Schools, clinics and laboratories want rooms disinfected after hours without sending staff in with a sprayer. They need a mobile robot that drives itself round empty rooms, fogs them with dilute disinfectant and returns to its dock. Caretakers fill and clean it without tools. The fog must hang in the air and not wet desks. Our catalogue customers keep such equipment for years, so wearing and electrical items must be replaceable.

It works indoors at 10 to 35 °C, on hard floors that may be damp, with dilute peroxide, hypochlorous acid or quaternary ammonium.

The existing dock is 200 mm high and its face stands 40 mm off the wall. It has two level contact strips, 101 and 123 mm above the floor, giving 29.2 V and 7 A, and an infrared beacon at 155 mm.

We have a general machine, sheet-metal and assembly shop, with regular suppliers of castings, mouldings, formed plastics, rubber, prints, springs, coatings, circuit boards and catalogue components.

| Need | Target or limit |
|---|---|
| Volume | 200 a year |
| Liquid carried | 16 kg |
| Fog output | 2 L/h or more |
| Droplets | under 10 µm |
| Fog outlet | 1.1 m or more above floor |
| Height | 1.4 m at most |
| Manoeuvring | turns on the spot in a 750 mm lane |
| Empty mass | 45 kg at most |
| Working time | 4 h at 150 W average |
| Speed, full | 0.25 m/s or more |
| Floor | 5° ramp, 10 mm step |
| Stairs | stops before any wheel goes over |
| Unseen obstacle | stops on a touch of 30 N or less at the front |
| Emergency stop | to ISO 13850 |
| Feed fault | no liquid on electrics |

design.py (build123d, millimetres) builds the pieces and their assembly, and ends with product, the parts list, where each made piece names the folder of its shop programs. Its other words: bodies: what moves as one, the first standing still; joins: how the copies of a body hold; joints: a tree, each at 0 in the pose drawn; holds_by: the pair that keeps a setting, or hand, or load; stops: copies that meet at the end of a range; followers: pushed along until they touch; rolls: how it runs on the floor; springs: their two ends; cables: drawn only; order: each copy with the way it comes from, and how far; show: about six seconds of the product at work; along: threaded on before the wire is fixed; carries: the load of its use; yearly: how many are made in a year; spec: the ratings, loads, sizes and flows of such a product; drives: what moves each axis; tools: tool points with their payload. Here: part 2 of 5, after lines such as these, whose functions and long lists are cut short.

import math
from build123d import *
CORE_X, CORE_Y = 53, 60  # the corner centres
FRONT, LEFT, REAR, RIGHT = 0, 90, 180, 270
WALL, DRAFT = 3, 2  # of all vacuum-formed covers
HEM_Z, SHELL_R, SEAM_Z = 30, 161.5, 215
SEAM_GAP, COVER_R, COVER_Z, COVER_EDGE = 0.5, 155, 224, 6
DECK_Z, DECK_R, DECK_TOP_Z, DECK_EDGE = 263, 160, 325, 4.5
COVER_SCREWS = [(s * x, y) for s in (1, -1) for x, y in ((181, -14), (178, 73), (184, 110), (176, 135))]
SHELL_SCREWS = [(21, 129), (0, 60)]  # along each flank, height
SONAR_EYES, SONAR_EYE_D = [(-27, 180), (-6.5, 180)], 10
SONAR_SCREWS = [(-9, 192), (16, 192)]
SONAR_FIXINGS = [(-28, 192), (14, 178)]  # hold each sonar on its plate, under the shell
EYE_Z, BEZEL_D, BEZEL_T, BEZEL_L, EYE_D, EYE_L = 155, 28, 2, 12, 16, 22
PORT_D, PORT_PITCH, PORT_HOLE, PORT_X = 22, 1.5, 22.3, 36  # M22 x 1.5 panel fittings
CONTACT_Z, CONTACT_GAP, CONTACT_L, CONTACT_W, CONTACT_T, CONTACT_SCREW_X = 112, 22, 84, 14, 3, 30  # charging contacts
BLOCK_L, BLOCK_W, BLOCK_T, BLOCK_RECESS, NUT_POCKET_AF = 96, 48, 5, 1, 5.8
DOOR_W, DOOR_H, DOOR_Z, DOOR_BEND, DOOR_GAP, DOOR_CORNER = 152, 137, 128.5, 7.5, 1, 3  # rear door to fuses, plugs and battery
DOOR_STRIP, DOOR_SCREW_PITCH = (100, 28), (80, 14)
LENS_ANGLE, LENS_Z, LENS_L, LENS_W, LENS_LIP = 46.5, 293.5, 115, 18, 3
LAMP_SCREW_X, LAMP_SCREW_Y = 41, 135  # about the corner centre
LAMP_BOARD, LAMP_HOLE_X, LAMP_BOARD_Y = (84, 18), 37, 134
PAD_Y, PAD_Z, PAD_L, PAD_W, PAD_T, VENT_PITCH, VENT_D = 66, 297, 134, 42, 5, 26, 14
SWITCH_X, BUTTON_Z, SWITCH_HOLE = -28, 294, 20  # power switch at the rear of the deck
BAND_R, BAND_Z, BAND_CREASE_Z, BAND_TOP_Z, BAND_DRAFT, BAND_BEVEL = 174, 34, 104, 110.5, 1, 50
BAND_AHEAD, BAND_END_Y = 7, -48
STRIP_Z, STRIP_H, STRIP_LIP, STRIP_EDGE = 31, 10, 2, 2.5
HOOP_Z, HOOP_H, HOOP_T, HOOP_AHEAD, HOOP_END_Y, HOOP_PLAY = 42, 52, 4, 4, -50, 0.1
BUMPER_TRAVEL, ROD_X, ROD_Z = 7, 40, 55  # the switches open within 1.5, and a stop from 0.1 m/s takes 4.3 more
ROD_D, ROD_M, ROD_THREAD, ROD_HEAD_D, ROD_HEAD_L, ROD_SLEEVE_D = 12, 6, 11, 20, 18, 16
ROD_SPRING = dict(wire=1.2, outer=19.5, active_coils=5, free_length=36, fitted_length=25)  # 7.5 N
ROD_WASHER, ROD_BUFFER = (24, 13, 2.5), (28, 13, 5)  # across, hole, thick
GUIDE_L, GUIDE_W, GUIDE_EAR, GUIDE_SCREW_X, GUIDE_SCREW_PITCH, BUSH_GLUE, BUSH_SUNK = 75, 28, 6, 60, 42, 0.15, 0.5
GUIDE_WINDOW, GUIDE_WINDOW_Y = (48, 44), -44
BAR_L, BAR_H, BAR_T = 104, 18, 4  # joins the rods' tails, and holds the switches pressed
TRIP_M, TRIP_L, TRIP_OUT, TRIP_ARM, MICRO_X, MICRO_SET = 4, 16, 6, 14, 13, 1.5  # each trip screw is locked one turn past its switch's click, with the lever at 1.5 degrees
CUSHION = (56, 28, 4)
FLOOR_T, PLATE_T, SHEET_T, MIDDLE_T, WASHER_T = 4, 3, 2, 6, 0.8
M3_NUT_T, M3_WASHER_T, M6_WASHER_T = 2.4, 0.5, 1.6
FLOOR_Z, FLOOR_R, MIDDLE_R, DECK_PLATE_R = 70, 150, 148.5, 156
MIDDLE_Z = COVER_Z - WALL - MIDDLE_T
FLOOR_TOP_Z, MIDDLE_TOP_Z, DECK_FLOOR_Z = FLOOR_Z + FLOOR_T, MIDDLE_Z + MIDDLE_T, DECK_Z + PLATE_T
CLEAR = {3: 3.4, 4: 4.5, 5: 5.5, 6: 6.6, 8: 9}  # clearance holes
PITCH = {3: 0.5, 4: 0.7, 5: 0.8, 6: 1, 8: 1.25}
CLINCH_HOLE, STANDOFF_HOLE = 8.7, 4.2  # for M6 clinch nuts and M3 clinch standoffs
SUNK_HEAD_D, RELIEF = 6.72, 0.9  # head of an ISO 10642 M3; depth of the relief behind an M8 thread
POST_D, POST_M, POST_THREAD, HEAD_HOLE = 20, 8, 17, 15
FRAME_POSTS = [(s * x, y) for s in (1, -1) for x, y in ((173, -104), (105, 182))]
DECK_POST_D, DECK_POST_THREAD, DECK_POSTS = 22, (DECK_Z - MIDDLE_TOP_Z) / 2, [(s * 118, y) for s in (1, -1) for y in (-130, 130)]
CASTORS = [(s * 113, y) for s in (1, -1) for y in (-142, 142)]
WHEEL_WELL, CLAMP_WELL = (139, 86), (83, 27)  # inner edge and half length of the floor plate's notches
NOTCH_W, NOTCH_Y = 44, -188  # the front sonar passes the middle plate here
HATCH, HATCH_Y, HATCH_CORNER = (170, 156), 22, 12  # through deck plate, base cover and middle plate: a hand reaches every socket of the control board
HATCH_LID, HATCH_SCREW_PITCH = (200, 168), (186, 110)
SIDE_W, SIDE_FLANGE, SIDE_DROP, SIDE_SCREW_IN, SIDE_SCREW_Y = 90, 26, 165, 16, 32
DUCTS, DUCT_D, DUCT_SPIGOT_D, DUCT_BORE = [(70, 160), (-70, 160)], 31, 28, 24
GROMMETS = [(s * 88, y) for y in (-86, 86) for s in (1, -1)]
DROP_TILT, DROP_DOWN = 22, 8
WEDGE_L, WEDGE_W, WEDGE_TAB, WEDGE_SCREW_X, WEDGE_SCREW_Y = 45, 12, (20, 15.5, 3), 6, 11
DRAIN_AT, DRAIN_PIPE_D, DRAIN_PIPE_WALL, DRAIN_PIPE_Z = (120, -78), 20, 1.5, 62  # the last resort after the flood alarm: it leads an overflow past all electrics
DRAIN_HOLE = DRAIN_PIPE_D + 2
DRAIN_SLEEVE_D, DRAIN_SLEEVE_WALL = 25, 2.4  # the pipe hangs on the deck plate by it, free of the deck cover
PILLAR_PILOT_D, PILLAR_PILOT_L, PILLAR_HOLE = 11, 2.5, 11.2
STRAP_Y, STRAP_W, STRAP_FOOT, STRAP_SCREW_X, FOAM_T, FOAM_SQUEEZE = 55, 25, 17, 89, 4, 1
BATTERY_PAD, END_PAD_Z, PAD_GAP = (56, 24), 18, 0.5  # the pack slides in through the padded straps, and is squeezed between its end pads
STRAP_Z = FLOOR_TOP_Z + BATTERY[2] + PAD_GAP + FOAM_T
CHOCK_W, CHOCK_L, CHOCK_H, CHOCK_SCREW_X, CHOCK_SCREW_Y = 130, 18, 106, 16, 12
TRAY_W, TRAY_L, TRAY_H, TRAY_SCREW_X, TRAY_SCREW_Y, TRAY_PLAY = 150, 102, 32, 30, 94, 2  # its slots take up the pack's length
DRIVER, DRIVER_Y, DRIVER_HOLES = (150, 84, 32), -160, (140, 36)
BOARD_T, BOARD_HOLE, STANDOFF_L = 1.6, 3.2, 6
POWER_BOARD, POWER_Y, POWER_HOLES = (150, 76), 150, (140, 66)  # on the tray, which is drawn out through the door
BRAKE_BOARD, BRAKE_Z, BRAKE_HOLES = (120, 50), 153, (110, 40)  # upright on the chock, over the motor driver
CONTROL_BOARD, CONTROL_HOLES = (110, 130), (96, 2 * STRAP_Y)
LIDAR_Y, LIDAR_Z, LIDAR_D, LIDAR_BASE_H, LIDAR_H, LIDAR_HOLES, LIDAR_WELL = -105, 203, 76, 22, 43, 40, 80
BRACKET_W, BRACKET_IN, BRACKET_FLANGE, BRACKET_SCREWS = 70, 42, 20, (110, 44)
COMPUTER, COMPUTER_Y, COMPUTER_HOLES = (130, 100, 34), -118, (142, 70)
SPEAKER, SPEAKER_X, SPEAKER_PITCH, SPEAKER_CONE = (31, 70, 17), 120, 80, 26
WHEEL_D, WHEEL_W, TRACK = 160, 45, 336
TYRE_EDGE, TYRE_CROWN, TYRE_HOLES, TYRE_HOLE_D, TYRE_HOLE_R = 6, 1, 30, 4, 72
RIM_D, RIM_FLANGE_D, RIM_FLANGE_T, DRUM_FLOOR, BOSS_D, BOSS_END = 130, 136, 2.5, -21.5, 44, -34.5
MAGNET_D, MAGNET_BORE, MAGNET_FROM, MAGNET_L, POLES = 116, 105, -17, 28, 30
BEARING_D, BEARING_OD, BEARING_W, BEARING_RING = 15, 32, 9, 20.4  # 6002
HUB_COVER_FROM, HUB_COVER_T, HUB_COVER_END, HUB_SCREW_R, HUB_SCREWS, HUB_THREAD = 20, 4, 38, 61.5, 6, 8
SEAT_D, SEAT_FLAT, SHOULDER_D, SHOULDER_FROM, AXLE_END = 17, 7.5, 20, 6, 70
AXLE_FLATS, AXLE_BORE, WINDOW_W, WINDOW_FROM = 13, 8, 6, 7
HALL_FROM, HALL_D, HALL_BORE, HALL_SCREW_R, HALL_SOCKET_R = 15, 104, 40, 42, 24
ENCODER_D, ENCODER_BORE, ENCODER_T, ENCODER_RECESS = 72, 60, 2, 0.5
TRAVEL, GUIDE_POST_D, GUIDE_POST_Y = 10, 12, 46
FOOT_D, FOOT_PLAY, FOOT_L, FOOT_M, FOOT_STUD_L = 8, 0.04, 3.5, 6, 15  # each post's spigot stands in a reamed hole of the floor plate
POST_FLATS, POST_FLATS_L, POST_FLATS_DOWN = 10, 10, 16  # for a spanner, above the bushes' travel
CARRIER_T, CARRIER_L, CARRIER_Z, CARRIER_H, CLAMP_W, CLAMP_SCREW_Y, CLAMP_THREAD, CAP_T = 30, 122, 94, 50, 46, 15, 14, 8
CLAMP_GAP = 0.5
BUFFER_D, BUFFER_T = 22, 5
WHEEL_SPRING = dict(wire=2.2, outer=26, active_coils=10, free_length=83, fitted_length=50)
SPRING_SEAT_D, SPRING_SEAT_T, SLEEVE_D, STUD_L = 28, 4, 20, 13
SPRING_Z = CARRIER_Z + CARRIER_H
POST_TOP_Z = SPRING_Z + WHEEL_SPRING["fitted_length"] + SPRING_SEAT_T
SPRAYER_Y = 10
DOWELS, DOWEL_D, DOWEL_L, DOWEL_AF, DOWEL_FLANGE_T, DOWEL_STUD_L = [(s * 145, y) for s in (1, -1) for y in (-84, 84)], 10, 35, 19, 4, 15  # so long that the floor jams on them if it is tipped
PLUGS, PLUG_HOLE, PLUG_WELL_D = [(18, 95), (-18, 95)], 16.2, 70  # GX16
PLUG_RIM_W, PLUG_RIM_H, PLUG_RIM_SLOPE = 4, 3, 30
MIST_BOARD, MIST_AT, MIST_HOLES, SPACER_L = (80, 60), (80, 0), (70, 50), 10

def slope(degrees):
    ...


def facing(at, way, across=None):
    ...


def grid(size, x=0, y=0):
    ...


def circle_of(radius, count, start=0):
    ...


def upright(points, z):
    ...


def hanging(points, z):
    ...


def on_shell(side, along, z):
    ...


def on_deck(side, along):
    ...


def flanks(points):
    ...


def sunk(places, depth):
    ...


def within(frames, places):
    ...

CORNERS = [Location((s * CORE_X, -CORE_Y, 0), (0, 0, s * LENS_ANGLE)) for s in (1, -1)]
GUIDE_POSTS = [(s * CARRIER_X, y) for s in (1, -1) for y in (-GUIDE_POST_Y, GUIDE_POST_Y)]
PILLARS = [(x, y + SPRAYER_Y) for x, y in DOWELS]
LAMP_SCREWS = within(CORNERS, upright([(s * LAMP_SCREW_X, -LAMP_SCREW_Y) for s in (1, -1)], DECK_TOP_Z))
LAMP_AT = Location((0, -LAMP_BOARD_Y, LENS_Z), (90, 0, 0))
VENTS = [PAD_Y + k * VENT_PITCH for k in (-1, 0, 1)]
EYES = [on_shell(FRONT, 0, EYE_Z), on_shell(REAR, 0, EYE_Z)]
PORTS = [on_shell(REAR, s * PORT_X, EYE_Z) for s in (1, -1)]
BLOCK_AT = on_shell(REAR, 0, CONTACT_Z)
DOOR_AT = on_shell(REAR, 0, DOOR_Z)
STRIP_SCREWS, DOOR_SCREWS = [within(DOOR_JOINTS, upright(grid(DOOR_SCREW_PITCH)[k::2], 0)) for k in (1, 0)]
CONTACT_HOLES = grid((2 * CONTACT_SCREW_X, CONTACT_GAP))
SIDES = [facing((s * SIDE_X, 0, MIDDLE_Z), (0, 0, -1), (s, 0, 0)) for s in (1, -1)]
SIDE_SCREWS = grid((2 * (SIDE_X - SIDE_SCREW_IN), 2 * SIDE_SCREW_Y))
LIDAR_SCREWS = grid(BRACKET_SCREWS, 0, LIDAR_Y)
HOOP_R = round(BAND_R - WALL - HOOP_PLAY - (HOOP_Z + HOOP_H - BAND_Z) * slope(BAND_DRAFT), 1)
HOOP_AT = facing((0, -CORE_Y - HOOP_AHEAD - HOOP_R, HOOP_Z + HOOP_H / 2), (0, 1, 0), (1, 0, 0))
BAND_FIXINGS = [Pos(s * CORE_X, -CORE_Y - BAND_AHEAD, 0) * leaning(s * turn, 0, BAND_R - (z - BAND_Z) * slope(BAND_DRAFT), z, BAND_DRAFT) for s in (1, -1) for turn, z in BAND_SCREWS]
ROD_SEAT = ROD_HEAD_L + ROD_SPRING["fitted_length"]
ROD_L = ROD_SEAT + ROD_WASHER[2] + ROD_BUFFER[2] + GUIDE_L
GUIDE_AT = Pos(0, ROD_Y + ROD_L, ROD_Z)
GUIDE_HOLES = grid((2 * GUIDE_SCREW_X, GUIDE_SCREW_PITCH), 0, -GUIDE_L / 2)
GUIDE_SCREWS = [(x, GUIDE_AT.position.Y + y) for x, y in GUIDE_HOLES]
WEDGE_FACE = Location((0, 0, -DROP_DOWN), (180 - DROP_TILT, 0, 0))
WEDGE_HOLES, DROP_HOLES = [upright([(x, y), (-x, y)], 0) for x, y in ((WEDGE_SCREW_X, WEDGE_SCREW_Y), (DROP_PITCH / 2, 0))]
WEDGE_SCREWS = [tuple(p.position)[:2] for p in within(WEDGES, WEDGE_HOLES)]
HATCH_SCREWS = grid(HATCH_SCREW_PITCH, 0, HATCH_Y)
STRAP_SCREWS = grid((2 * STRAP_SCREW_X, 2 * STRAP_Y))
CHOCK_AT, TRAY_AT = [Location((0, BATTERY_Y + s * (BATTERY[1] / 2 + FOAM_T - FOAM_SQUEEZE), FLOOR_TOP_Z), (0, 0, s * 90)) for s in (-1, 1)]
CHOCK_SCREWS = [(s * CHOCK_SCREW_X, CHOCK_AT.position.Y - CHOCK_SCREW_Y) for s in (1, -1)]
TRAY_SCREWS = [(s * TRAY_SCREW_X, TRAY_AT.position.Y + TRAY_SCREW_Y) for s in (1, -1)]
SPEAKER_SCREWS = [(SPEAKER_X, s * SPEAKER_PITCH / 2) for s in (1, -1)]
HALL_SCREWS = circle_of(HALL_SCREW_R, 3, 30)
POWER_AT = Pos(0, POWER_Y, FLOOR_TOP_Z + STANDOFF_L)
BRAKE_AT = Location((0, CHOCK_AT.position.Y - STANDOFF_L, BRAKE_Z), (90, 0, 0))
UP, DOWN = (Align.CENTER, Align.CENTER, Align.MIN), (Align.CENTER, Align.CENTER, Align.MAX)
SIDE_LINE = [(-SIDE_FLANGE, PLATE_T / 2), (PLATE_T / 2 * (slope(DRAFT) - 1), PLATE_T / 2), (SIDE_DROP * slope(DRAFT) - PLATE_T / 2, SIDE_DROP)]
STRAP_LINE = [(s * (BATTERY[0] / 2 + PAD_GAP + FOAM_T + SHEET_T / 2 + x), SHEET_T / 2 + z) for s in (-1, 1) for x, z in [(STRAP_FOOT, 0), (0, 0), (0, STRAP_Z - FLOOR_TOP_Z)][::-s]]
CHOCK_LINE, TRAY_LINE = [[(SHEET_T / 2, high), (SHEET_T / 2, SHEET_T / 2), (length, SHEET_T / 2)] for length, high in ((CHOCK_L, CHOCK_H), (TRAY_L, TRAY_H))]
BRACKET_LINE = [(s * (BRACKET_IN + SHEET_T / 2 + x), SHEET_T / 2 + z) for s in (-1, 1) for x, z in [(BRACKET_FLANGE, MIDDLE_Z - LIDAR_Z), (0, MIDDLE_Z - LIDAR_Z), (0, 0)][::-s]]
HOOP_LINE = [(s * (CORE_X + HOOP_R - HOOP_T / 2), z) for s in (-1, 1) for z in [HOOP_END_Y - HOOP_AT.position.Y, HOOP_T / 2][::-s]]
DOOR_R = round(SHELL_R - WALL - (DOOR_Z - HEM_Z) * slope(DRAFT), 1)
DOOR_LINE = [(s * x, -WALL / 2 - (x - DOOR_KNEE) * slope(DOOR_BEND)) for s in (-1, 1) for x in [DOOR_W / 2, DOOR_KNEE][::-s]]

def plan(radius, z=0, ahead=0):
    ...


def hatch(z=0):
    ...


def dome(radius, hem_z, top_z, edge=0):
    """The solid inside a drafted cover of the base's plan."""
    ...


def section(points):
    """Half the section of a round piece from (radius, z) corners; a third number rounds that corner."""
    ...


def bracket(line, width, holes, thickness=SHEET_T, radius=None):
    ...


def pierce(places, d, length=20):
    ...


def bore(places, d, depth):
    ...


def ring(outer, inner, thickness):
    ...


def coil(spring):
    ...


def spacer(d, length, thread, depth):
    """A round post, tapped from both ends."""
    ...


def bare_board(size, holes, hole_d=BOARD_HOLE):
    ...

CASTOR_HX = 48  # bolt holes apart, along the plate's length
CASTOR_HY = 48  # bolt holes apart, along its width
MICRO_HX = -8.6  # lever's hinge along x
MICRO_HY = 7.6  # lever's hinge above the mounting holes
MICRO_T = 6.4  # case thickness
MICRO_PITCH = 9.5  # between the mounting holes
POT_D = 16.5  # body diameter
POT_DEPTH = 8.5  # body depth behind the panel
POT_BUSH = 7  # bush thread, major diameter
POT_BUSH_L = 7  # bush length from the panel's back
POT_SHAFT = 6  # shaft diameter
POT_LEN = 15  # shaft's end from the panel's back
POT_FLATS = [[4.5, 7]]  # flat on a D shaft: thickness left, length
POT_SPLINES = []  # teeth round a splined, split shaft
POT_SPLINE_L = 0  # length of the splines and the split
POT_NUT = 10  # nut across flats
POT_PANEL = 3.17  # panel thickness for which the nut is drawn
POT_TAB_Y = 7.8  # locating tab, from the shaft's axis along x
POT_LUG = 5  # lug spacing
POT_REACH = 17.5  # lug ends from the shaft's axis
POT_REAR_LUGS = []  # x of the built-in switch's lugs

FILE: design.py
def make_pot_body():
    with BuildPart() as body:
        with Locations((0, 0, -POT_DEPTH / 2)):
            Cylinder(POT_D / 2, POT_DEPTH)
        fillet(body.edges().sort_by(Axis.Z)[0], 0.8)
        with Locations((0, -POT_REACH / 2 + 2.5, -2.6)):  # the track's board, with the lugs riveted on
            Box(3 * POT_LUG - 1, POT_REACH - 5, 1.4)
        with Locations(*[(x, -POT_REACH / 2, -3.55) for x in (-POT_LUG, 0, POT_LUG)]):
            Box(2.2, POT_REACH, 0.5)
        with Locations(*[(x, 1 - POT_REACH, -3.55) for x in (-POT_LUG, 0, POT_LUG)]):
            Cylinder(0.6, 1, mode=Mode.SUBTRACT)
        for x in POT_REAR_LUGS:  # lugs of the built-in switch
            with Locations((x, 0, -POT_DEPTH - 2.5)):
                Box(2.2, 0.5, 5)
        with Locations((0, 0, POT_BUSH_L / 2)):
            Cylinder(POT_BUSH / 2, POT_BUSH_L)
        chamfer(body.edges().sort_by(Axis.Z)[-1], 0.3)
        with Locations((POT_TAB_Y, 0, 0.5)):
            Box(0.9, 2.4, 2)  # bent from the front plate
        with Locations((0, 0, -1.5)):
            Cylinder(POT_SHAFT / 2 + 0.06, POT_BUSH_L + 2, align=(Align.CENTER, Align.CENTER, Align.MIN), mode=Mode.SUBTRACT)
    return body.part


def make_pot_shaft():
    with BuildPart() as shaft:
        with Locations((0, 0, POT_LEN / 2 - 0.7)):
            Cylinder(POT_SHAFT / 2, POT_LEN + 1.4)
        chamfer(shaft.edges().sort_by(Axis.Z)[-1], 0.5)
        for thick, length in POT_FLATS:
            with Locations((0, thick - POT_SHAFT / 2 + 5, POT_LEN - length / 2)):
                Box(10, 10, length, mode=Mode.SUBTRACT)
        for teeth in POT_SPLINES:
            with Locations((0, 0, POT_LEN - POT_SPLINE_L / 2)):
                Box(1, 10, POT_SPLINE_L, mode=Mode.SUBTRACT)  # the split lets the knob spring on
                with PolarLocations(POT_SHAFT / 2, teeth, start_angle=180 / teeth):
                    Box(0.5, 0.4, POT_SPLINE_L, mode=Mode.SUBTRACT)
    return shaft.part


def make_pot_nut():
    with BuildPart() as nut:
        with BuildSketch(Plane.XY.offset(POT_PANEL)):
            Circle(POT_NUT / 2 + 0.8)  # washer
        extrude(amount=0.5)
        with BuildSketch(Plane.XY.offset(POT_PANEL + 0.5)):
            RegularPolygon(POT_NUT / 2, 6, major_radius=False)
        extrude(amount=2)
        with Locations((0, 0, POT_PANEL)):
            Cylinder(POT_BUSH / 2 + 0.03, 10, mode=Mode.SUBTRACT)
    return nut.part


BUSH_SHAFT = 12  # shaft diameter, h6, hardened
BUSH_OD = 21  # housing bore, H7
BUSH_L = 30  # length
BUSH_SPAN = 23  # over the retaining ring grooves
BUSH_RING = 1.3  # groove width
BUSH_ROOT = 20  # groove diameter


def make_bush():
    with BuildPart() as bush:
        Cylinder(BUSH_OD / 2 - 0.01, BUSH_L, align=UP)
        chamfer(bush.edges().filter_by(GeomType.CIRCLE), BUSH_OD * 0.02)
        with Locations((0, 0, BUSH_L / 2 - BUSH_SPAN / 2), (0, 0, BUSH_L / 2 + BUSH_SPAN / 2 - BUSH_RING)):  # grooves for retaining rings
            Cylinder(BUSH_OD, BUSH_RING, align=UP, mode=Mode.SUBTRACT)
            Cylinder(BUSH_ROOT / 2, BUSH_RING, align=UP)
        with Locations((0, 0, 0), (0, 0, BUSH_L - BUSH_OD * 0.03)):  # the end seals lie a little inside the sleeve
            Cylinder(BUSH_OD * 0.3 + BUSH_SHAFT * 0.2, BUSH_OD * 0.03, align=UP, mode=Mode.SUBTRACT)
        Cylinder(BUSH_SHAFT / 2 + 0.02, BUSH_L, align=UP, mode=Mode.SUBTRACT)
    return bush.part


THUMB_M = 5  # thread diameter, major
THUMB_L = 12  # length under the collar
THUMB_HEAD = 20  # head diameter
THUMB_K = 4  # height of the knurled disc
THUMB_H = 11.5  # height over the seat, with the collar
THUMB_COLLAR = 10  # collar diameter
THUMB_N = 57  # grooves of the knurl


def make_thumb_screw():
    with BuildPart() as piece:
        with Locations((0, 0, THUMB_H)):
            Cylinder(THUMB_HEAD / 2, THUMB_K, align=DOWN)
        chamfer(piece.edges().filter_by(GeomType.CIRCLE), THUMB_K * 0.12)
        with Locations((0, 0, THUMB_H - THUMB_K / 2)), PolarLocations(THUMB_HEAD / 2, THUMB_N):
            Box(0.6, 0.6, THUMB_K, rotation=(0, 0, 45), mode=Mode.SUBTRACT)  # straight knurl
        Cylinder(THUMB_COLLAR / 2, THUMB_H - THUMB_K / 2, align=UP)
        Cylinder(THUMB_M / 2, THUMB_L, align=DOWN)
        chamfer(piece.faces().sort_by(Axis.Z)[0].edges(), PITCH[THUMB_M] * 0.6)
    return piece.part


SEAL_D = 15  # shaft diameter
SEAL_OD = 26  # outer diameter, of the housing's bore
SEAL_W = 7  # width
SEAL_DUST = 0  # dust lips: 0 for type A, 1 for type AS


def make_shaft_seal():
    r, h, w = SEAL_D / 2, (SEAL_OD - SEAL_D) / 2, SEAL_W  # h is the room between shaft and housing
    ring = [(0.93, 0), (1, 0.1), (1, 0.9), (0.93, 1), (0.76, 1), (0.72, 0.95), (0.72, 0.28)]
    # the lip touches the shaft at 0.72 of the width: steep (45 deg) on the oil side, shallow (25 deg) on the air side
    lip = [(0.3, 0.28), (0.25, 0.42), (0.3, 0.56), (0.3, 0.76), (0.36, 0.8), (0.36, 0.88), (0.3, 0.95), (0.23, 0.95), (0, 0.72), (0.205, 0.28), (0.22, 0)]
    with BuildPart() as seal:
        with BuildSketch(Plane.XZ):
            with BuildLine():
                Polyline(*[(r + a * h, b * w) for a, b in ring], *[(r + a * w, b * w) for a, b in lip], close=True)
            make_face()
            with Locations((r + 0.34 * w, 0.66 * w)):
                Circle(0.07 * w)  # the garter spring, in its groove, a little to the air side of the edge
            if SEAL_DUST:
                with BuildLine():
                    Polyline(*[(r + a * w, b * w) for a, b in [(0.25, 0.02), (0.25, 0.2), (0, 0.1), (0, 0.04)]], close=True)
                make_face()
        revolve(axis=Axis.Z)
    return seal.part


PANEL_NUT_D = 22  # thread, major diameter
PANEL_NUT_PITCH = 1.5  # thread pitch
PANEL_NUT_AF = 27  # width across flats
PANEL_NUT_T = 3  # thickness


def make_panel_nut():
    r, c = PANEL_NUT_D / 2, 0.2 * PANEL_NUT_PITCH  # thread drawn at its major diameter, with a small lead-in
    rise = 0.052 * PANEL_NUT_AF  # the corners are turned off at 30 degrees on the outer face
    with BuildPart() as nut:
        with BuildSketch(Plane.XZ):
            with BuildLine():
                Polyline((r + c, 0), (0.58 * PANEL_NUT_AF, 0), (0.58 * PANEL_NUT_AF, PANEL_NUT_T - rise), (0.49 * PANEL_NUT_AF, PANEL_NUT_T), (r + c, PANEL_NUT_T), (r, PANEL_NUT_T - c), (r, c), close=True)
            make_face()
        revolve(axis=Axis.Z)
        with BuildSketch():
            RegularPolygon(PANEL_NUT_AF / 2, 6, major_radius=False)
        extrude(amount=PANEL_NUT_T, mode=Mode.INTERSECT)
    return nut.part


LUG_HOLE = 3.2  # hole in the ring
LUG_B = 6.6  # ring's outer diameter
LUG_T = 0.8  # ring thickness
LUG_F = 5.5  # from the stud's axis to the sleeve
LUG_H = 10.5  # sleeve length
LUG_BARREL = 4.0  # barrel's outer diameter; its bore is BARREL - 2 T
LUG_BARRELL = 4.8  # barrel length
LUG_SLEEVE = 4.9  # sleeve diameter before crimping


def make_lug_terminal():
    with BuildPart() as terminal:
        with BuildSketch():
            Circle(LUG_B / 2)
            with Locations((LUG_F / 2 - 0.1, 0)):
                Rectangle(LUG_F - 0.2, 0.85 * LUG_BARREL)  # the neck, which runs into the barrel
            Circle(LUG_HOLE / 2, mode=Mode.SUBTRACT)
        extrude(amount=LUG_T)
        with BuildSketch(Plane.YZ.offset(LUG_F - 0.8)):
            with Locations((0, LUG_BARREL / 2)):
                Circle(LUG_BARREL / 2)
                Circle(LUG_BARREL / 2 - LUG_T, mode=Mode.SUBTRACT)
        extrude(amount=LUG_BARRELL)
    return terminal.part


def make_lug_sleeve():
    with BuildPart() as sleeve:
        with BuildSketch(Plane.YZ.offset(LUG_F)):
            with Locations((0, LUG_BARREL / 2)):
                Circle(LUG_SLEEVE / 2)
                Circle(LUG_BARREL / 2 + 0.03, mode=Mode.SUBTRACT)
        extrude(amount=LUG_H)
        fillet(sleeve.edges().filter_by(GeomType.CIRCLE).group_by(Axis.X)[-1].sort_by(SortBy.RADIUS)[-1], 0.2)
    return sleeve.part


SPACER_M = 3  # thread, major diameter
SPACER_AF = 5.5  # width across flats


def make_spacer():
    with BuildPart() as standoff:
        Cylinder(0.59 * SPACER_AF, SPACER_L, align=UP)
        chamfer(standoff.edges().filter_by(GeomType.CIRCLE), 0.08 * SPACER_AF)  # turned ends, which cut the hexagon's corners
        with BuildSketch():
            RegularPolygon(SPACER_AF / 2, 6, major_radius=False, rotation=30)
        extrude(amount=SPACER_L, mode=Mode.INTERSECT)
        Cylinder(SPACER_M / 2, SPACER_L, align=UP, mode=Mode.SUBTRACT)
    return standoff.part


GROMMET_HOLE = 12  # hole in the panel
GROMMET_BORE = 9.6  # bore, for the cables
GROMMET_OD = 15  # flange diameter
GROMMET_F = 1.6  # flange thickness
GROMMET_L, GROMMET_BARB = 9, 0.4


def make_grommet():
    body = GROMMET_HOLE / 2 - 0.05
    with BuildPart() as grommet:
        revolve(section([(GROMMET_BORE / 2, GROMMET_F, 0.8), (GROMMET_OD / 2, GROMMET_F), (GROMMET_OD / 2, 0), (body, 0), (body, -FLOOR_T), (GROMMET_HOLE / 2 + GROMMET_BARB, -FLOOR_T), (body - 0.3, -GROMMET_L),
                         (GROMMET_BORE / 2, -GROMMET_L)]), Axis.Z)
        with PolarLocations(0, 3, angular_range=180):
            Box(GROMMET_OD, 1.2, GROMMET_L, align=DOWN, mode=Mode.SUBTRACT)  # slits between the fingers
    return grommet.part


# ---- Covers of the base

SHELL_HOLES = [(flanks(SHELL_SCREWS + SONAR_SCREWS) + STRIP_SCREWS, CLEAR[3]), (flanks(SONAR_EYES), SONAR_EYE_D + 0.5), (EYES[:1], PORT_HOLE),
               ([facing(on_shell(FRONT, s * ROD_X, ROD_Z).position, (0, -1, 0)) for s in (1, -1)], PORT_HOLE)]
COVER_HOLES = [(upright(COVER_SCREWS + HATCH_SCREWS, COVER_Z), CLEAR[3]), (upright(FRAME_POSTS, COVER_Z), HEAD_HOLE), (upright(DECK_POSTS, COVER_Z), DECK_POST_D + 1), (upright(DUCTS, COVER_Z), DUCT_D + 1),
               (upright([DRAIN_AT], COVER_Z), DRAIN_HOLE)]
DECK_HOLES = [(LAMP_SCREWS, CLEAR[3]), (upright(PILLARS, DECK_TOP_Z), CLEAR[POST_M]), (upright([DRAIN_AT], DECK_TOP_Z), DRAIN_PIPE_D + 1), ([on_deck(REAR, SWITCH_X)], SWITCH_HOLE),
              ([facing((s * (CORE_X + DECK_R - 2), y, PAD_Z), (s, 0, 0)) for s in (1, -1) for y in VENTS], VENT_D)]
DOOR_HOLES = [(within([DOOR_AT.inverse()], places), d) for places, d in [(DOOR_SCREWS + within([BLOCK_AT], upright(CONTACT_HOLES, 0)), CLEAR[3]), (EYES[1:] + PORTS, PORT_HOLE)]]
DOORWAY = (DOOR_W + 2 * DOOR_GAP, DOOR_H + 2 * DOOR_GAP)
PLUG_WELL = (0, PLUGS[0][1] + SPRAYER_Y)


def make_base_shell():
    with BuildPart() as shell:
        add(dome(SHELL_R, HEM_Z, SEAM_Z))
        add(dome(SHELL_R - WALL, HEM_Z, SEAM_Z), mode=Mode.SUBTRACT)
        for places, d in SHELL_HOLES:
            pierce(places, d)
        with BuildSketch(Plane(DOOR_AT.position, x_dir=(1, 0, 0), z_dir=(0, 1, -slope(DRAFT)))):
            RectangleRounded(*DOORWAY, DOOR_CORNER)
        extrude(amount=10, both=True, mode=Mode.SUBTRACT)
    return shell.part


def make_door():
    return bracket(DOOR_LINE, DOOR_H, DOOR_HOLES, WALL, DOOR_R)


def make_door_strip():  # behind the joint of shell and door
    with BuildPart() as strip:
        with BuildSketch():
            RectangleRounded(*DOOR_STRIP, 3)
        extrude(amount=PLATE_T)
        pierce(grid(DOOR_SCREW_PITCH), 3)
    return strip.part


def make_base_cover():
    with BuildPart() as cover:
        add(dome(COVER_R, SEAM_Z + SEAM_GAP, COVER_Z, COVER_EDGE))
        add(dome(COVER_R - WALL, SEAM_Z + SEAM_GAP, COVER_Z - WALL, COVER_EDGE - WALL), mode=Mode.SUBTRACT)
        for places, d in COVER_HOLES:
            pierce(places, d)
        pierce([(0, LIDAR_Y, COVER_Z)], LIDAR_WELL)
        extrude(hatch(COVER_Z), -WALL, mode=Mode.SUBTRACT)
    return cover.part


def make_hatch_lid():  # one lies on the deck plate; the other, on the base cover, is drawn out sideways through the slot
    with BuildPart() as lid:
        with BuildSketch():
            RectangleRounded(*HATCH_LID, HATCH_CORNER)
        extrude(amount=WALL)
        pierce(grid(HATCH_SCREW_PITCH), CLEAR[3])
    return lid.part


def lens_window(margin):
    """The prism of a lens, from 20 within DECK_R outward, about its corner centre."""
    with BuildPart() as prism:
        with BuildSketch(Plane.XZ.offset(DECK_R - 20)):
            with Locations((0, LENS_Z)):
                SlotOverall(LENS_L + 2 * margin, LENS_W + 2 * margin)
        extrude(amount=25)
    return prism.part


def deck_skin(inset, hem_z=DECK_Z):
    rim = PLUG_WELL_D / 2 + PLUG_RIM_W - inset * slope(PLUG_RIM_SLOPE / 2)
    with BuildPart() as solid:
        add(dome(DECK_R - inset + (DECK_Z - hem_z) * slope(DRAFT), hem_z, DECK_TOP_Z - inset, DECK_EDGE - inset))
        with Locations((*PLUG_WELL, DECK_TOP_Z - inset)):
            Cone(rim + PLUG_RIM_H / slope(PLUG_RIM_SLOPE), rim, PLUG_RIM_H, align=UP)  # keeps spills out of the plug well
    return solid.part


def make_deck_cover():
    with BuildPart() as cover:
        add(deck_skin(0))
        add(deck_skin(WALL), mode=Mode.SUBTRACT)
        with Locations(*CORNERS):
            add(lens_window(0), mode=Mode.SUBTRACT)
        for places, d in DECK_HOLES:
            pierce(places, d)
        pierce([(*PLUG_WELL, DECK_TOP_Z)], PLUG_WELL_D)  # under the sprayer
    return cover.part


def cone_band(radius, hem_z, top_z, inner, outer):
    """A band between two cones that run parallel to a drafted wall."""
    top = radius - (top_z - hem_z) * slope(DRAFT)
    with BuildPart() as band:
        revolve(section([(radius + inner, hem_z), (radius + outer, hem_z), (top + outer, top_z), (top + inner, top_z)]), Axis.Z)
    return band.part


def make_lens():
    with BuildPart() as flange:
        add(lens_window(LENS_LIP))
        add(cone_band(DECK_R, DECK_Z, DECK_TOP_Z, -WALL - 1.6, -WALL - 0.1), mode=Mode.INTERSECT)
    with BuildPart() as lens:
        add(lens_window(-0.2))
        add(cone_band(DECK_R, DECK_Z, DECK_TOP_Z, -WALL - 1, 0), mode=Mode.INTERSECT)
        add(flange.part)  # glued behind the wall
    return lens.part


def make_lamp_holder():
    top, face = DECK_TOP_Z - WALL, -LAMP_BOARD_Y + 3
    with BuildPart() as holder:
        with Locations((0, face + 2, top)):
            Box(2 * LAMP_SCREW_X + 6, 4, top - LENS_Z + LAMP_BOARD[1] / 2, align=DOWN)
        with Locations(*[(s * LAMP_SCREW_X, -LAMP_SCREW_Y + 1.5, top) for s in (1, -1)]):
            Box(9, 12, 12, align=DOWN)
        bore([(s * LAMP_SCREW_X, -LAMP_SCREW_Y, top) for s in (1, -1)], 2.3, 9)
        seats = within([LAMP_AT], upright([(LAMP_HOLE_X, 0), (-LAMP_HOLE_X, 0)], 0))
        with Locations(*seats):
            Cylinder(3.5, 4, align=DOWN)
        bore(seats, 2.3, 8)
        with Locations(LAMP_AT):
            Box(16, 11, 20, mode=Mode.SUBTRACT)  # the board's socket
    return holder.part


def make_left_pad():
    with BuildPart() as pad:
        with BuildSketch(Plane.YZ.offset(CORE_X + DECK_R - 30)):
            with Locations((PAD_Y, PAD_Z)):
                SlotOverall(PAD_L, PAD_W)
        extrude(amount=40)
        add(dome(DECK_R + PAD_T, DECK_Z, DECK_TOP_Z), mode=Mode.INTERSECT)
        back = pad.faces().sort_by(Axis.X)[0].center().X
        fillet(pad.edges().filter_by(lambda edge: edge.bounding_box().min.X > back + 1 and not any(abs(v.Y - CORE_Y) < 0.01 for v in edge.vertices()) or edge.bounding_box().min.X > back + 1 and edge.bounding_box().size.Y > 1), 3)
        add(dome(DECK_R + 0.1, DECK_Z, DECK_TOP_Z), mode=Mode.SUBTRACT)
        for y in VENTS:
            skin = CORE_X + math.sqrt((DECK_R - (PAD_Z - DECK_Z) * slope(DRAFT)) ** 2 - max(y - CORE_Y, 0) ** 2)
            vent = facing((skin, y, PAD_Z), (1, 0, 0))
            with Locations(vent):
                Cylinder(VENT_D / 2 - 0.2, 5)  # spigot in the deck's wall
            pierce(within([vent], upright([(0, 0)] + circle_of(3.8, 6), 0)), 2.6)
    return pad.part


def make_right_pad():
    with BuildPart() as pad:
        add(mirror(make_left_pad(), Plane.YZ, mode=Mode.PRIVATE))
    return pad.part


def make_bezel():
    with BuildPart() as bezel:
        revolve(section([(EYE_D / 2 + 0.05, -BEZEL_L), (PORT_D / 2 - 1, -BEZEL_L), (PORT_D / 2, 1 - BEZEL_L), (PORT_D / 2, -3), (PORT_D / 2 - 1, -3), (PORT_D / 2 - 1, 0), (BEZEL_D / 2, 0),
                         (BEZEL_D / 2, BEZEL_T - 1), (BEZEL_D / 2 - 1, BEZEL_T), (EYE_D / 2 + 0.55, BEZEL_T), (EYE_D / 2 + 0.05, BEZEL_T - 0.5)]), Axis.Z)
    return bezel.part


def make_contact_block():
    with BuildPart() as block:
        with BuildSketch():
            RectangleRounded(BLOCK_L, BLOCK_W, 6)
        extrude(amount=BLOCK_T)
        chamfer(block.edges().group_by(Axis.Z)[-1], 1.5)
        with BuildSketch(Plane.XY.offset(BLOCK_T)):
            with GridLocations(0, CONTACT_GAP, 1, 2):
                RectangleRounded(CONTACT_L + 0.6, CONTACT_W + 0.6, 3.3)
        extrude(amount=-BLOCK_RECESS, mode=Mode.SUBTRACT)
        with BuildSketch(Plane.XY.offset(BLOCK_T - BLOCK_RECESS)):
            with Locations(*CONTACT_HOLES):
                RegularPolygon(NUT_POCKET_AF / 2, 6, major_radius=False)  # a nut locks each screw to its contact, metal on metal
        extrude(amount=-M3_NUT_T - 0.3, mode=Mode.SUBTRACT)
        pierce(CONTACT_HOLES, CLEAR[3])
    return block.part


def make_contact():
    with BuildPart() as contact:
        with BuildSketch():
            RectangleRounded(CONTACT_L, CONTACT_W, 3)
        extrude(amount=CONTACT_T)
        with Locations((CONTACT_SCREW_X, 0, CONTACT_T), (-CONTACT_SCREW_X, 0, CONTACT_T)):
            CounterSinkHole(CLEAR[3] / 2, SUNK_HEAD_D / 2, counter_sink_angle=90)  # ISO 10642 M3
    return contact.part


# ---- Bumper

def band_skin(inset, hem_z=BAND_Z, top_z=BAND_TOP_Z, edge=0):
    """The solid inside the bumper's face, or inside a face that lies inset from it."""
    crease = BAND_CREASE_Z - inset * slope(BAND_BEVEL / 2)
    radius = BAND_R - inset - (crease - BAND_Z) * slope(BAND_DRAFT)
    top = (radius - (top_z - crease) * slope(BAND_BEVEL), top_z, *([edge] if edge else []))
    half = section([(0, hem_z), (radius + (crease - hem_z) * slope(BAND_DRAFT), hem_z), (radius, crease, WALL + 1 - inset), top, (0, top_z)])
    with BuildPart() as solid:
        with Locations((0, -BAND_AHEAD, hem_z)):
            Box(2 * CORE_X, 2 * CORE_Y, top_z - hem_z, align=UP)
        for turn, (i, j) in zip((0, 90, 180, 270), ((1, 1), (-1, 1), (-1, -1), (1, -1))):
            corner = Location((i * CORE_X, j * CORE_Y - BAND_AHEAD, 0), (0, 0, turn))
            revolve(corner * half, Axis(corner.position, (0, 0, 1)), 90)
            extrude(corner * half, 2 * (CORE_Y if i == j else CORE_X))
    return solid.part


def make_bumper_band():
    with BuildPart() as band:
        add(band_skin(0))
        add(band_skin(WALL), mode=Mode.SUBTRACT)
        split(bisect_by=Plane.XZ.offset(-BAND_END_Y))
        pierce(BAND_FIXINGS, CLEAR[4])
    return band.part


def make_edge_strip():
    with BuildPart() as strip:
        extrude(plan(BAND_R + STRIP_LIP, STRIP_Z, BAND_AHEAD) - plan(BAND_R - WALL - STRIP_LIP, STRIP_Z, BAND_AHEAD), STRIP_H)
        fillet(strip.edges().group_by(Axis.Z)[0], STRIP_EDGE)
        chamfer(strip.edges().group_by(Axis.Z)[-1], STRIP_LIP / 2)
        extrude(plan(BAND_R, BAND_Z, BAND_AHEAD) - plan(BAND_R - WALL, BAND_Z, BAND_AHEAD), STRIP_H, mode=Mode.SUBTRACT)  # groove for the band's hem
        split(bisect_by=Plane.XZ.offset(-BAND_END_Y))
    return strip.part


HOOP_HOLES = upright([(s * ROD_X, HOOP_AT.position.Z - ROD_Z) for s in (1, -1)], 0)
HOOP_THREADS = [HOOP_AT.inverse() * place for place in sunk(BAND_FIXINGS, WALL)]


def make_bumper_hoop():
    return bracket(HOOP_LINE, HOOP_H, [(HOOP_HOLES, CLEAR[ROD_M]), (HOOP_THREADS, 4)], HOOP_T, HOOP_R - HOOP_T)


def foam_block(length, width, thickness):
    with BuildPart() as block:
        with BuildSketch():
            RectangleRounded(length, width, 2)
        extrude(amount=thickness)
    return block.part


def make_bumper_cushion():
    return foam_block(*CUSHION)


def make_bumper_rod():  # runs in two ball bushes, so that a knock at a corner can't jam it
    return spacer(ROD_D, ROD_L, ROD_M, ROD_THREAD)


def make_bumper_sleeve():  # its head seats the spring; its end meets the washer on the buffer, and ends the travel
    hole, head, sleeve, end = ROD_D / 2 + 0.1, ROD_HEAD_D / 2, ROD_SLEEVE_D / 2, ROD_SEAT - BUMPER_TRAVEL
    with BuildPart() as piece:
        revolve(section([(hole, 0), (head, 0), (head, ROD_HEAD_L - 0.5), (head - 0.5, ROD_HEAD_L), (sleeve, ROD_HEAD_L), (sleeve, end - 0.3), (sleeve - 0.3, end), (hole + 0.3, end), (hole, end - 0.3)]), Axis.Z)
    return piece.part


def make_bumper_spring():
    return coil(ROD_SPRING)


def make_bumper_buffer():  # takes what is left of a hard knock
    return ring(*ROD_BUFFER)


TRIP_X = MICRO_X + MICRO_HX + TRIP_ARM
TRIP_HOLES = [(TRIP_X, 0), (-TRIP_X, 0)]
MICRO_Y = -round(TRIP_OUT + MICRO_HY + (TRIP_ARM + 0.4 * TRIP_M) * slope(MICRO_SET) + 0.15, 2)
MICRO_SEATS = [Location((s * MICRO_X, MICRO_Y, -s * MICRO_T / 2), (0, 90 - s * 90, 0)) for s in (1, -1)]
MICRO_SCREWS = hanging([(s * MICRO_X + k * MICRO_PITCH / 2, MICRO_Y) for s in (1, -1) for k in (1, -1)], MICRO_T / 2)
BUSH_MOUTHS = [facing((s * ROD_X, y, 0), (0, out, 0), (1, 0, 0)) for s in (1, -1) for y, out in ((-GUIDE_L, -1), (0, 1))]


def make_bumper_bar():  # the bumper's front stop; a knock takes its trip screws off the switches, so nothing can crush them
    with BuildPart() as bar:
        with BuildSketch():
            RectangleRounded(BAR_L, BAR_H, 3)
        extrude(amount=BAR_T)
        pierce([(ROD_X, 0), (-ROD_X, 0)], CLEAR[ROD_M])
        pierce(TRIP_HOLES, TRIP_M)
    return bar.part

def make_bumper_guide():  # about the middle of its rear face; the bushes are bonded while two rods hold them in line
    top, seat = FLOOR_Z - ROD_Z, BUSH_OD / 2 + BUSH_GLUE
    with BuildPart() as guide:
        with Locations((ROD_X, -GUIDE_L / 2, top), (-ROD_X, -GUIDE_L / 2, top)):
            Box(GUIDE_W, GUIDE_L, top + GUIDE_W / 2, align=DOWN)
        fillet(guide.edges().filter_by(Axis.Y).group_by(Axis.Z)[0], 10)
        with BuildSketch(Plane.XY.offset(top)):
            with Locations((0, -GUIDE_L / 2)):
                RectangleRounded(2 * (GUIDE_SCREW_X + GUIDE_EAR), GUIDE_L, 5)
            with Locations((0, GUIDE_WINDOW_Y)):
                RectangleRounded(*GUIDE_WINDOW, 5, mode=Mode.SUBTRACT)
        extrude(amount=-GUIDE_EAR)
        with Locations((0, MICRO_Y, top)):
            Box(2 * ROD_X - GUIDE_W, 8, top - MICRO_T / 2, align=DOWN)  # the switches' seat
        with Locations(*BUSH_MOUTHS):
            CounterSinkHole(seat, seat + 0.5, BUSH_L + BUSH_SUNK, 90)
        bore(BUSH_MOUTHS[::2], ROD_D + 2, GUIDE_L)
        pierce(upright(GUIDE_HOLES, top), CLEAR[5])
        bore([GUIDE_AT.inverse() * place for place in upright(CHOCK_SCREWS, FLOOR_Z)], 6, 2)  # clear of the chock screws' tips
        bore(MICRO_SCREWS, 1.7, 8)
    return guide.part


# ---- Frame

CASTOR_BOLTS = [p for x, y in CASTORS for p in grid((CASTOR_HX, CASTOR_HY), x, y)]
FLOOR_THREADS = {3: WEDGE_SCREWS, 4: STRAP_SCREWS + CHOCK_SCREWS + grid(DRIVER_HOLES, 0, DRIVER_Y), 5: GUIDE_SCREWS + TRAY_SCREWS}
MIDDLE_THREADS = {3: COVER_SCREWS + HATCH_SCREWS, 4: SIDE_SCREWS + LIDAR_SCREWS}
COMPUTER_SCREWS = grid(COMPUTER_HOLES, 0, COMPUTER_Y)
DECK_THREADS = SPEAKER_SCREWS + COMPUTER_SCREWS + HATCH_SCREWS


def make_floor_plate():
    with BuildPart() as plate:
        with BuildSketch() as outline:
            add(plan(FLOOR_R))
            for edge, half in (WHEEL_WELL, CLAMP_WELL):
                with Locations((edge + FLOOR_R, 0), (-edge - FLOOR_R, 0)):
                    Rectangle(2 * FLOOR_R, 2 * half, mode=Mode.SUBTRACT)
            fillet(outline.vertices().filter_by(lambda v: abs(v.Y) < WHEEL_WELL[1] + 1), 4)
        extrude(amount=FLOOR_T)
        pierce(CASTOR_BOLTS, CLINCH_HOLE)
        pierce(FRAME_POSTS, CLEAR[POST_M])
        pierce(GUIDE_POSTS, FOOT_D)  # H7
        pierce([DRAIN_AT], DRAIN_HOLE)
        pierce(GROMMETS, GROMMET_HOLE)
        for thread, points in FLOOR_THREADS.items():
            pierce(points, thread)
    return plate.part


def make_middle_plate():
    with BuildPart() as plate:
        with BuildSketch():
            add(plan(MIDDLE_R))
            with Locations((0, NOTCH_Y - 20)):
                RectangleRounded(NOTCH_W, 40, 5, mode=Mode.SUBTRACT)
            add(hatch(), mode=Mode.SUBTRACT)
        extrude(amount=MIDDLE_T)
        pierce([(0, LIDAR_Y)], LIDAR_WELL)
        pierce(FRAME_POSTS + DECK_POSTS, CLEAR[POST_M])
        pierce(DUCTS, DUCT_SPIGOT_D + 0.4)
        pierce([DRAIN_AT], DRAIN_HOLE)
        for thread, points in MIDDLE_THREADS.items():
            pierce(points, thread)
    return plate.part


def make_deck_plate():
    with BuildPart() as plate:
        extrude(plan(DECK_PLATE_R) - hatch(), PLATE_T)
        pierce(DECK_POSTS, CLEAR[POST_M])
        pierce(PILLARS, PILLAR_HOLE)
        pierce(DUCTS, DUCT_SPIGOT_D + 0.4)
        pierce([DRAIN_AT], DRAIN_HOLE)
        pierce([(SPEAKER_X, 0)], SPEAKER_CONE)  # the speaker sounds into the slot
        pierce(DECK_THREADS, 3)
    return plate.part


def make_frame_post():
    return spacer(POST_D, MIDDLE_Z - FLOOR_TOP_Z, POST_M, POST_THREAD)


def make_deck_post():
    return spacer(DECK_POST_D, DECK_Z - MIDDLE_TOP_Z, POST_M, DECK_POST_THREAD)


PILLAR_L = DECK_TOP_Z - WALL - DECK_FLOOR_Z


def make_deck_pillar():  # its pilot in the deck plate places the dowel within 0.1
    rod, pilot = POST_D / 2, PILLAR_PILOT_D / 2
    with BuildPart() as pillar:
        revolve(section([(0, -PILLAR_PILOT_L), (pilot - 0.5, -PILLAR_PILOT_L), (pilot, 0.5 - PILLAR_PILOT_L), (pilot, 0), (rod, 0), (rod, PILLAR_L - 0.5), (rod - 0.5, PILLAR_L), (0, PILLAR_L)]), Axis.Z)
        bore([Pos(0, 0, PILLAR_L), *hanging([(0, 0)], -PILLAR_PILOT_L)], POST_M, POST_THREAD)
    return pillar.part


def make_sensor_wedge():  # tilts a drop sensor outward, to -y
    rise = WEDGE_W / 2 * slope(DROP_TILT)
    with BuildPart() as wedge:
        with BuildSketch(Plane.YZ):
            Polygon((-WEDGE_W / 2, 0), (-WEDGE_W / 2, rise - DROP_DOWN), (WEDGE_W / 2, -rise - DROP_DOWN), (WEDGE_W / 2, 0), align=None)
        extrude(amount=WEDGE_L / 2, both=True)
        Box(*WEDGE_TAB, align=(Align.CENTER, Align.MIN, Align.MAX))
        pierce(WEDGE_HOLES, CLEAR[3])
        bore(within([WEDGE_FACE], DROP_HOLES), 2.3, 2 * DROP_DOWN)
    return wedge.part


def make_cable_duct():  # trapped between the middle plate and the deck plate
    high, spigot, bore_r = DECK_Z - MIDDLE_TOP_Z - 0.2, DUCT_SPIGOT_D / 2, DUCT_BORE / 2
    with BuildPart() as duct:
        revolve(section([(bore_r, 0.5 - MIDDLE_T), (bore_r + 0.5, -MIDDLE_T), (spigot - 0.5, -MIDDLE_T), (spigot, 0.5 - MIDDLE_T), (spigot, 0), (DUCT_D / 2, 0), (DUCT_D / 2, high), (spigot, high),
                         (spigot, high + PLATE_T), (spigot - 0.5, high + PLATE_T + 0.5), (bore_r + 0.5, high + PLATE_T + 0.5), (bore_r, high + PLATE_T)]), Axis.Z)
    return duct.part


DRAIN_PIPE_L, DRAIN_SLEEVE_L = DECK_TOP_Z - DRAIN_PIPE_Z, PILLAR_L - 1


def make_drain_pipe():
    return ring(DRAIN_PIPE_D, DRAIN_PIPE_D - 2 * DRAIN_PIPE_WALL, DRAIN_PIPE_L)


def make_drain_sleeve():
    return ring(DRAIN_SLEEVE_D, DRAIN_SLEEVE_D - 2 * DRAIN_SLEEVE_WALL, DRAIN_SLEEVE_L)


def on_side_plate(points):
    return [SIDES[0].inverse() * place for place in sunk([on_shell(LEFT, along, z) for along, z in points], WALL)]


SIDE_HOLES = [(upright([(-SIDE_SCREW_IN, s * SIDE_SCREW_Y) for s in (1, -1)], 0), CLEAR[4]), (on_side_plate(SONAR_SCREWS), CLEAR[3]), (on_side_plate(SONAR_EYES), SONAR_EYE_D + 0.5)]
STRAP_HOLES = [(upright([(s * STRAP_SCREW_X, 0) for s in (1, -1)], 0), CLEAR[4]), (upright([(s * CONTROL_HOLES[0] / 2, 0) for s in (1, -1)], STRAP_Z - FLOOR_TOP_Z), STANDOFF_HOLE)]
BRAKE_STANDOFFS = within([BRAKE_AT], upright(grid(BRAKE_HOLES), -STANDOFF_L))
POWER_STANDOFFS = within([POWER_AT], upright(grid(POWER_HOLES), -STANDOFF_L))
CHOCK_HOLES = [(within([CHOCK_AT.inverse()], places), d) for places, d in [(upright(CHOCK_SCREWS, FLOOR_TOP_Z), CLEAR[4]), (BRAKE_STANDOFFS, STANDOFF_HOLE)]]
TRAY_HOLES = [(within([TRAY_AT.inverse()], POWER_STANDOFFS), STANDOFF_HOLE)]
TRAY_SLOTS, TRAY_SLOT = [(TRAY_SCREW_Y, s * TRAY_SCREW_X) for s in (1, -1)], (CLEAR[THUMB_M] + 2 * TRAY_PLAY, CLEAR[THUMB_M])
BRACKET_HOLES = [(upright(grid(BRACKET_SCREWS), MIDDLE_Z - LIDAR_Z), CLEAR[4]), (upright(grid((LIDAR_HOLES, LIDAR_HOLES)), 0), CLEAR[3])]


def make_side_plate():
    with BuildPart() as plate:
        add(bracket(SIDE_LINE, SIDE_W, SIDE_HOLES + [(on_side_plate(SHELL_SCREWS), 3)], PLATE_T))
        with Locations(*on_side_plate(SONAR_FIXINGS)):
            CounterSinkHole(CLEAR[3] / 2, SUNK_HEAD_D / 2, 2 * PLATE_T, 90)  # ISO 10642 M3
    return plate.part


def make_battery_strap():
    return bracket(STRAP_LINE, STRAP_W, STRAP_HOLES)


def make_battery_chock():
    return bracket(CHOCK_LINE, CHOCK_W, CHOCK_HOLES)


def make_board_tray():  # carries the power board, and is the battery's rear stop
    with BuildPart() as tray:
        add(bracket(TRAY_LINE, TRAY_W, TRAY_HOLES))
        with BuildSketch():
            with Locations(*TRAY_SLOTS):
                SlotOverall(*TRAY_SLOT)
        extrude(amount=SHEET_T, mode=Mode.SUBTRACT)
    return tray.part


def make_lidar_bracket():
    return bracket(BRACKET_LINE, BRACKET_W, BRACKET_HOLES)


def make_battery_pad():
    return foam_block(*BATTERY_PAD, FOAM_T)


def make_power_board():
    return bare_board(POWER_BOARD, grid(POWER_HOLES))


def make_brake_board():
    return bare_board(BRAKE_BOARD, grid(BRAKE_HOLES))


def make_control_board():
    return bare_board(CONTROL_BOARD, grid(CONTROL_HOLES))


def make_lamp_board():
    return bare_board(LAMP_BOARD, [(LAMP_HOLE_X, 0), (-LAMP_HOLE_X, 0)])


def make_mist_board():
    return bare_board(MIST_BOARD, grid(MIST_HOLES))


# ---- Hub motor and suspension

JOURNAL_D, STATOR_FIT_D, SHOULDER_TO = BEARING_D - 0.01, SEAT_D + 0.03, HUB_COVER_FROM - 0.2  # g6: the inner rings stand still, and slide on; the cover's screws can't preload them


def make_axle(to_grind=0):
    journal, tail, first = JOURNAL_D / 2 + to_grind, BEARING_D / 2 - 0.02, DRUM_FLOOR - BEARING_W
    seat, shoulder, last = STATOR_FIT_D / 2 + to_grind, SHOULDER_D / 2, HUB_COVER_FROM + BEARING_W
    with BuildPart() as axle:
        revolve(section([(0, first), (journal - 0.5, first), (journal, first + 0.5), (journal, DRUM_FLOOR), (seat - 0.3, DRUM_FLOOR), (seat, DRUM_FLOOR + 0.3), (seat, SHOULDER_FROM), (shoulder, SHOULDER_FROM),
                         (shoulder, SHOULDER_TO), (journal, SHOULDER_TO), (journal, last), (tail, last + 0.5), (tail, AXLE_END - 1.5), (tail - 0.6, AXLE_END), (0, AXLE_END)]), Axis.Z)
        bore([(0, 0, AXLE_END)], AXLE_BORE, AXLE_END - WINDOW_FROM)  # the leads' way
        with Locations(*[(s * (AXLE_FLATS / 2 + 5), 0, AXLE_END) for s in (1, -1)]):
            Box(10, SHOULDER_D, CARRIER_T, align=DOWN, mode=Mode.SUBTRACT)  # flats for the clamp
        with Locations((SEAT_FLAT + 5, 0, SHOULDER_FROM)):
            Box(10, SHOULDER_D, SHOULDER_FROM - DRUM_FLOOR, align=DOWN, mode=Mode.SUBTRACT)  # the stator's flat
        with BuildSketch(Plane.YZ):
            with Locations((0, (WINDOW_FROM + HUB_COVER_FROM - 1) / 2)):
                SlotOverall(HUB_COVER_FROM - 1 - WINDOW_FROM, WINDOW_W, rotation=90)
        extrude(amount=SHOULDER_D, both=True, mode=Mode.SUBTRACT)
    return axle.part


def make_drum():
    rim, mouth, outer, seat, pocket = RIM_D / 2 - 0.05, WHEEL_W / 2, -WHEEL_W / 2 - RIM_FLANGE_T, BEARING_OD / 2 - 0.005, DRUM_FLOOR - BEARING_W  # N7 bearing seat
    with BuildPart() as drum:
        revolve(section([(0, BOSS_END), (BOSS_D / 2 - 4, BOSS_END), (BOSS_D / 2 + 2, outer), (RIM_FLANGE_D / 2 - 0.5, outer), (RIM_FLANGE_D / 2, outer + 0.5), (RIM_FLANGE_D / 2, -mouth), (rim, -mouth),
                         (rim, mouth - 0.5), (rim - 0.5, mouth), (MAGNET_D / 2 + 0.5, mouth), (MAGNET_D / 2, mouth - 0.5), (MAGNET_D / 2, MAGNET_FROM), (MAGNET_D / 2 - 2, MAGNET_FROM), (MAGNET_D / 2 - 2, DRUM_FLOOR),
                         (seat + 0.5, DRUM_FLOOR), (seat, DRUM_FLOOR - 0.5), (seat, pocket), (seat - 2.5, pocket), (seat - 2.5, pocket - 1), (0, pocket - 1)]), Axis.Z)
        bore(upright(circle_of(HUB_SCREW_R, HUB_SCREWS), mouth), 3, HUB_THREAD)
    return drum.part


def make_hub_cover():
    mouth, seat, pocket, spigot = WHEEL_W / 2, BEARING_OD / 2 - 0.005, HUB_COVER_FROM + BEARING_W, MAGNET_D / 2 - 0.02
    back, recess, web = mouth + HUB_COVER_T, HUB_COVER_FROM + ENCODER_RECESS, SEAL_OD / 2 - 1.5
    with BuildPart() as cover:
        revolve(section([(seat, recess + 0.5), (seat + 0.5, recess), (ENCODER_D / 2 + 0.1, recess), (ENCODER_D / 2 + 0.1, HUB_COVER_FROM), (spigot - 0.5, HUB_COVER_FROM), (spigot, HUB_COVER_FROM + 0.5), (spigot, mouth),
                         (RIM_FLANGE_D / 2, mouth), (RIM_FLANGE_D / 2, back - 0.5), (RIM_FLANGE_D / 2 - 0.5, back), (BOSS_D / 2 + 2, back), (BOSS_D / 2 - 2, back + 4), (BOSS_D / 2 - 2, HUB_COVER_END - 0.5), (BOSS_D / 2 - 2.5, HUB_COVER_END),
                         (SEAL_OD / 2 + 0.4, HUB_COVER_END), (SEAL_OD / 2, HUB_COVER_END - 0.8), (SEAL_OD / 2, HUB_COVER_END - SEAL_W - 0.3), (web, HUB_COVER_END - SEAL_W - 0.3), (web, pocket + 0.5),
                         (seat - 2.5, pocket + 0.5), (seat - 2.5, pocket), (seat, pocket)]), Axis.Z)
        pierce(upright(circle_of(HUB_SCREW_R, HUB_SCREWS), mouth), CLEAR[3])
    return cover.part


def make_tyre():
    shoulder = WHEEL_D / 2 - TYRE_CROWN
    with BuildPart() as tyre:
        with BuildSketch(Plane.XZ) as half:
            with BuildLine():
                Polyline((shoulder, WHEEL_W / 2), (RIM_D / 2, WHEEL_W / 2), (RIM_D / 2, -WHEEL_W / 2), (shoulder, -WHEEL_W / 2))
                ThreePointArc((shoulder, -WHEEL_W / 2), (WHEEL_D / 2, 0), (shoulder, WHEEL_W / 2))
            make_face()
            fillet(half.vertices().group_by(Axis.X)[-1], TYRE_EDGE - 2)
        revolve(axis=Axis.Z)
        pierce(circle_of(TYRE_HOLE_R, TYRE_HOLES), TYRE_HOLE_D, WHEEL_W)
    return tyre.part


def make_hall_board():
    with BuildPart() as board:
        add(ring(HALL_D, HALL_BORE, BOARD_T))
        pierce(HALL_SCREWS, BOARD_HOLE)
    return board.part


CLAMP_FACE = CLAMP_GAP - AXLE_FLATS / 2
BUSH_SEATS, CLAMP_SCREWS = [(0, -GUIDE_POST_Y), (0, GUIDE_POST_Y)], [(0, -CLAMP_SCREW_Y), (0, CLAMP_SCREW_Y)]


def make_carrier():  # about the axle
    wing, top = CARRIER_Z - WHEEL_D / 2, SPRING_Z - WHEEL_D / 2
    with BuildPart() as carrier:
        with Locations((0, 0, wing)):
            Box(CARRIER_T, CARRIER_L, CARRIER_H, align=UP)
            Box(CARRIER_T, CLAMP_W, wing - CLAMP_FACE, align=DOWN)
        with Locations((0, 0, AXLE_FLATS / 2)):
            Box(CARRIER_T, BEARING_D + 0.1, AXLE_FLATS, align=DOWN, mode=Mode.SUBTRACT)  # the axle's bed
        with Locations(*upright(BUSH_SEATS, top), *hanging(BUSH_SEATS, wing)):
            CounterSinkHole(BUSH_OD / 2, BUSH_OD / 2 + 0.3, counter_sink_angle=90)  # H7
        bore(hanging(CLAMP_SCREWS, CLAMP_FACE), 6, CLAMP_THREAD)
    return carrier.part


def make_axle_cap():
    with BuildPart() as cap:
        Box(CARRIER_T, CLAMP_W, CAP_T, align=DOWN)
        pierce(CLAMP_SCREWS, CLEAR[6])
    return cap.part


def make_guide_post():
    high, rod, stud, spigot, foot = POST_TOP_Z - FLOOR_TOP_Z, GUIDE_POST_D / 2, POST_M / 2, (FOOT_D - FOOT_PLAY) / 2, FOOT_M / 2
    with BuildPart() as post:
        revolve(section([(0, -FOOT_STUD_L), (foot - 0.7, -FOOT_STUD_L), (foot, 0.7 - FOOT_STUD_L), (foot, -FOOT_L - 1.5), (foot - 0.7, -FOOT_L - 1.5), (foot - 0.7, -FOOT_L), (spigot - 0.3, -FOOT_L), (spigot, 0.3 - FOOT_L),
                         (spigot, 0), (rod - 0.3, 0), (rod, 0.3), (rod, high - 0.5), (rod - 0.5, high), (stud - RELIEF, high), (stud - RELIEF, high + 2), (stud, high + 2), (stud, high + STUD_L - RELIEF),
                         (stud - RELIEF, high + STUD_L), (0, high + STUD_L)]), Axis.Z)
        with Locations(*[(s * (POST_FLATS + GUIDE_POST_D) / 2, 0, high - POST_FLATS_DOWN) for s in (1, -1)]):
            Box(GUIDE_POST_D, GUIDE_POST_D, POST_FLATS_L, align=UP, mode=Mode.SUBTRACT)
    return post.part


def make_spring_seat():  # its sleeve is the upper stop of the wheel's travel
    sleeve, hole = WHEEL_SPRING["fitted_length"] - TRAVEL - (BUSH_L - CARRIER_H / 2), GUIDE_POST_D / 2 + 0.1
    with BuildPart() as seat:
        revolve(section([(hole + 0.5, -sleeve), (SLEEVE_D / 2 - 1, -sleeve), (SLEEVE_D / 2, 1 - sleeve), (SLEEVE_D / 2, 0), (SPRING_SEAT_D / 2, 0), (SPRING_SEAT_D / 2, SPRING_SEAT_T), (hole, SPRING_SEAT_T), (hole, 0.5 - sleeve)]), Axis.Z)
    return seat.part


def make_wheel_spring():
    return coil(WHEEL_SPRING)


def make_buffer():
    return ring(BUFFER_D, GUIDE_POST_D - 0.4, BUFFER_T)


# ---- Sprayer: housing, panel and knob

def make_dowel():
    stud, pin, top = POST_M / 2, DOWEL_D / 2, DOWEL_FLANGE_T + DOWEL_L
    with BuildPart() as dowel:
        revolve(section([(0, -DOWEL_STUD_L), (stud - RELIEF, -DOWEL_STUD_L), (stud, RELIEF - DOWEL_STUD_L), (stud, -2), (stud - RELIEF, -2), (stud - RELIEF, 0), (pin, 0), (pin, top - 3), (pin - 1.5, top), (0, top)]), Axis.Z)
        with BuildSketch():
            RegularPolygon(DOWEL_AF / 2, 6, major_radius=False)
        extrude(amount=DOWEL_FLANGE_T)
    return dowel.part
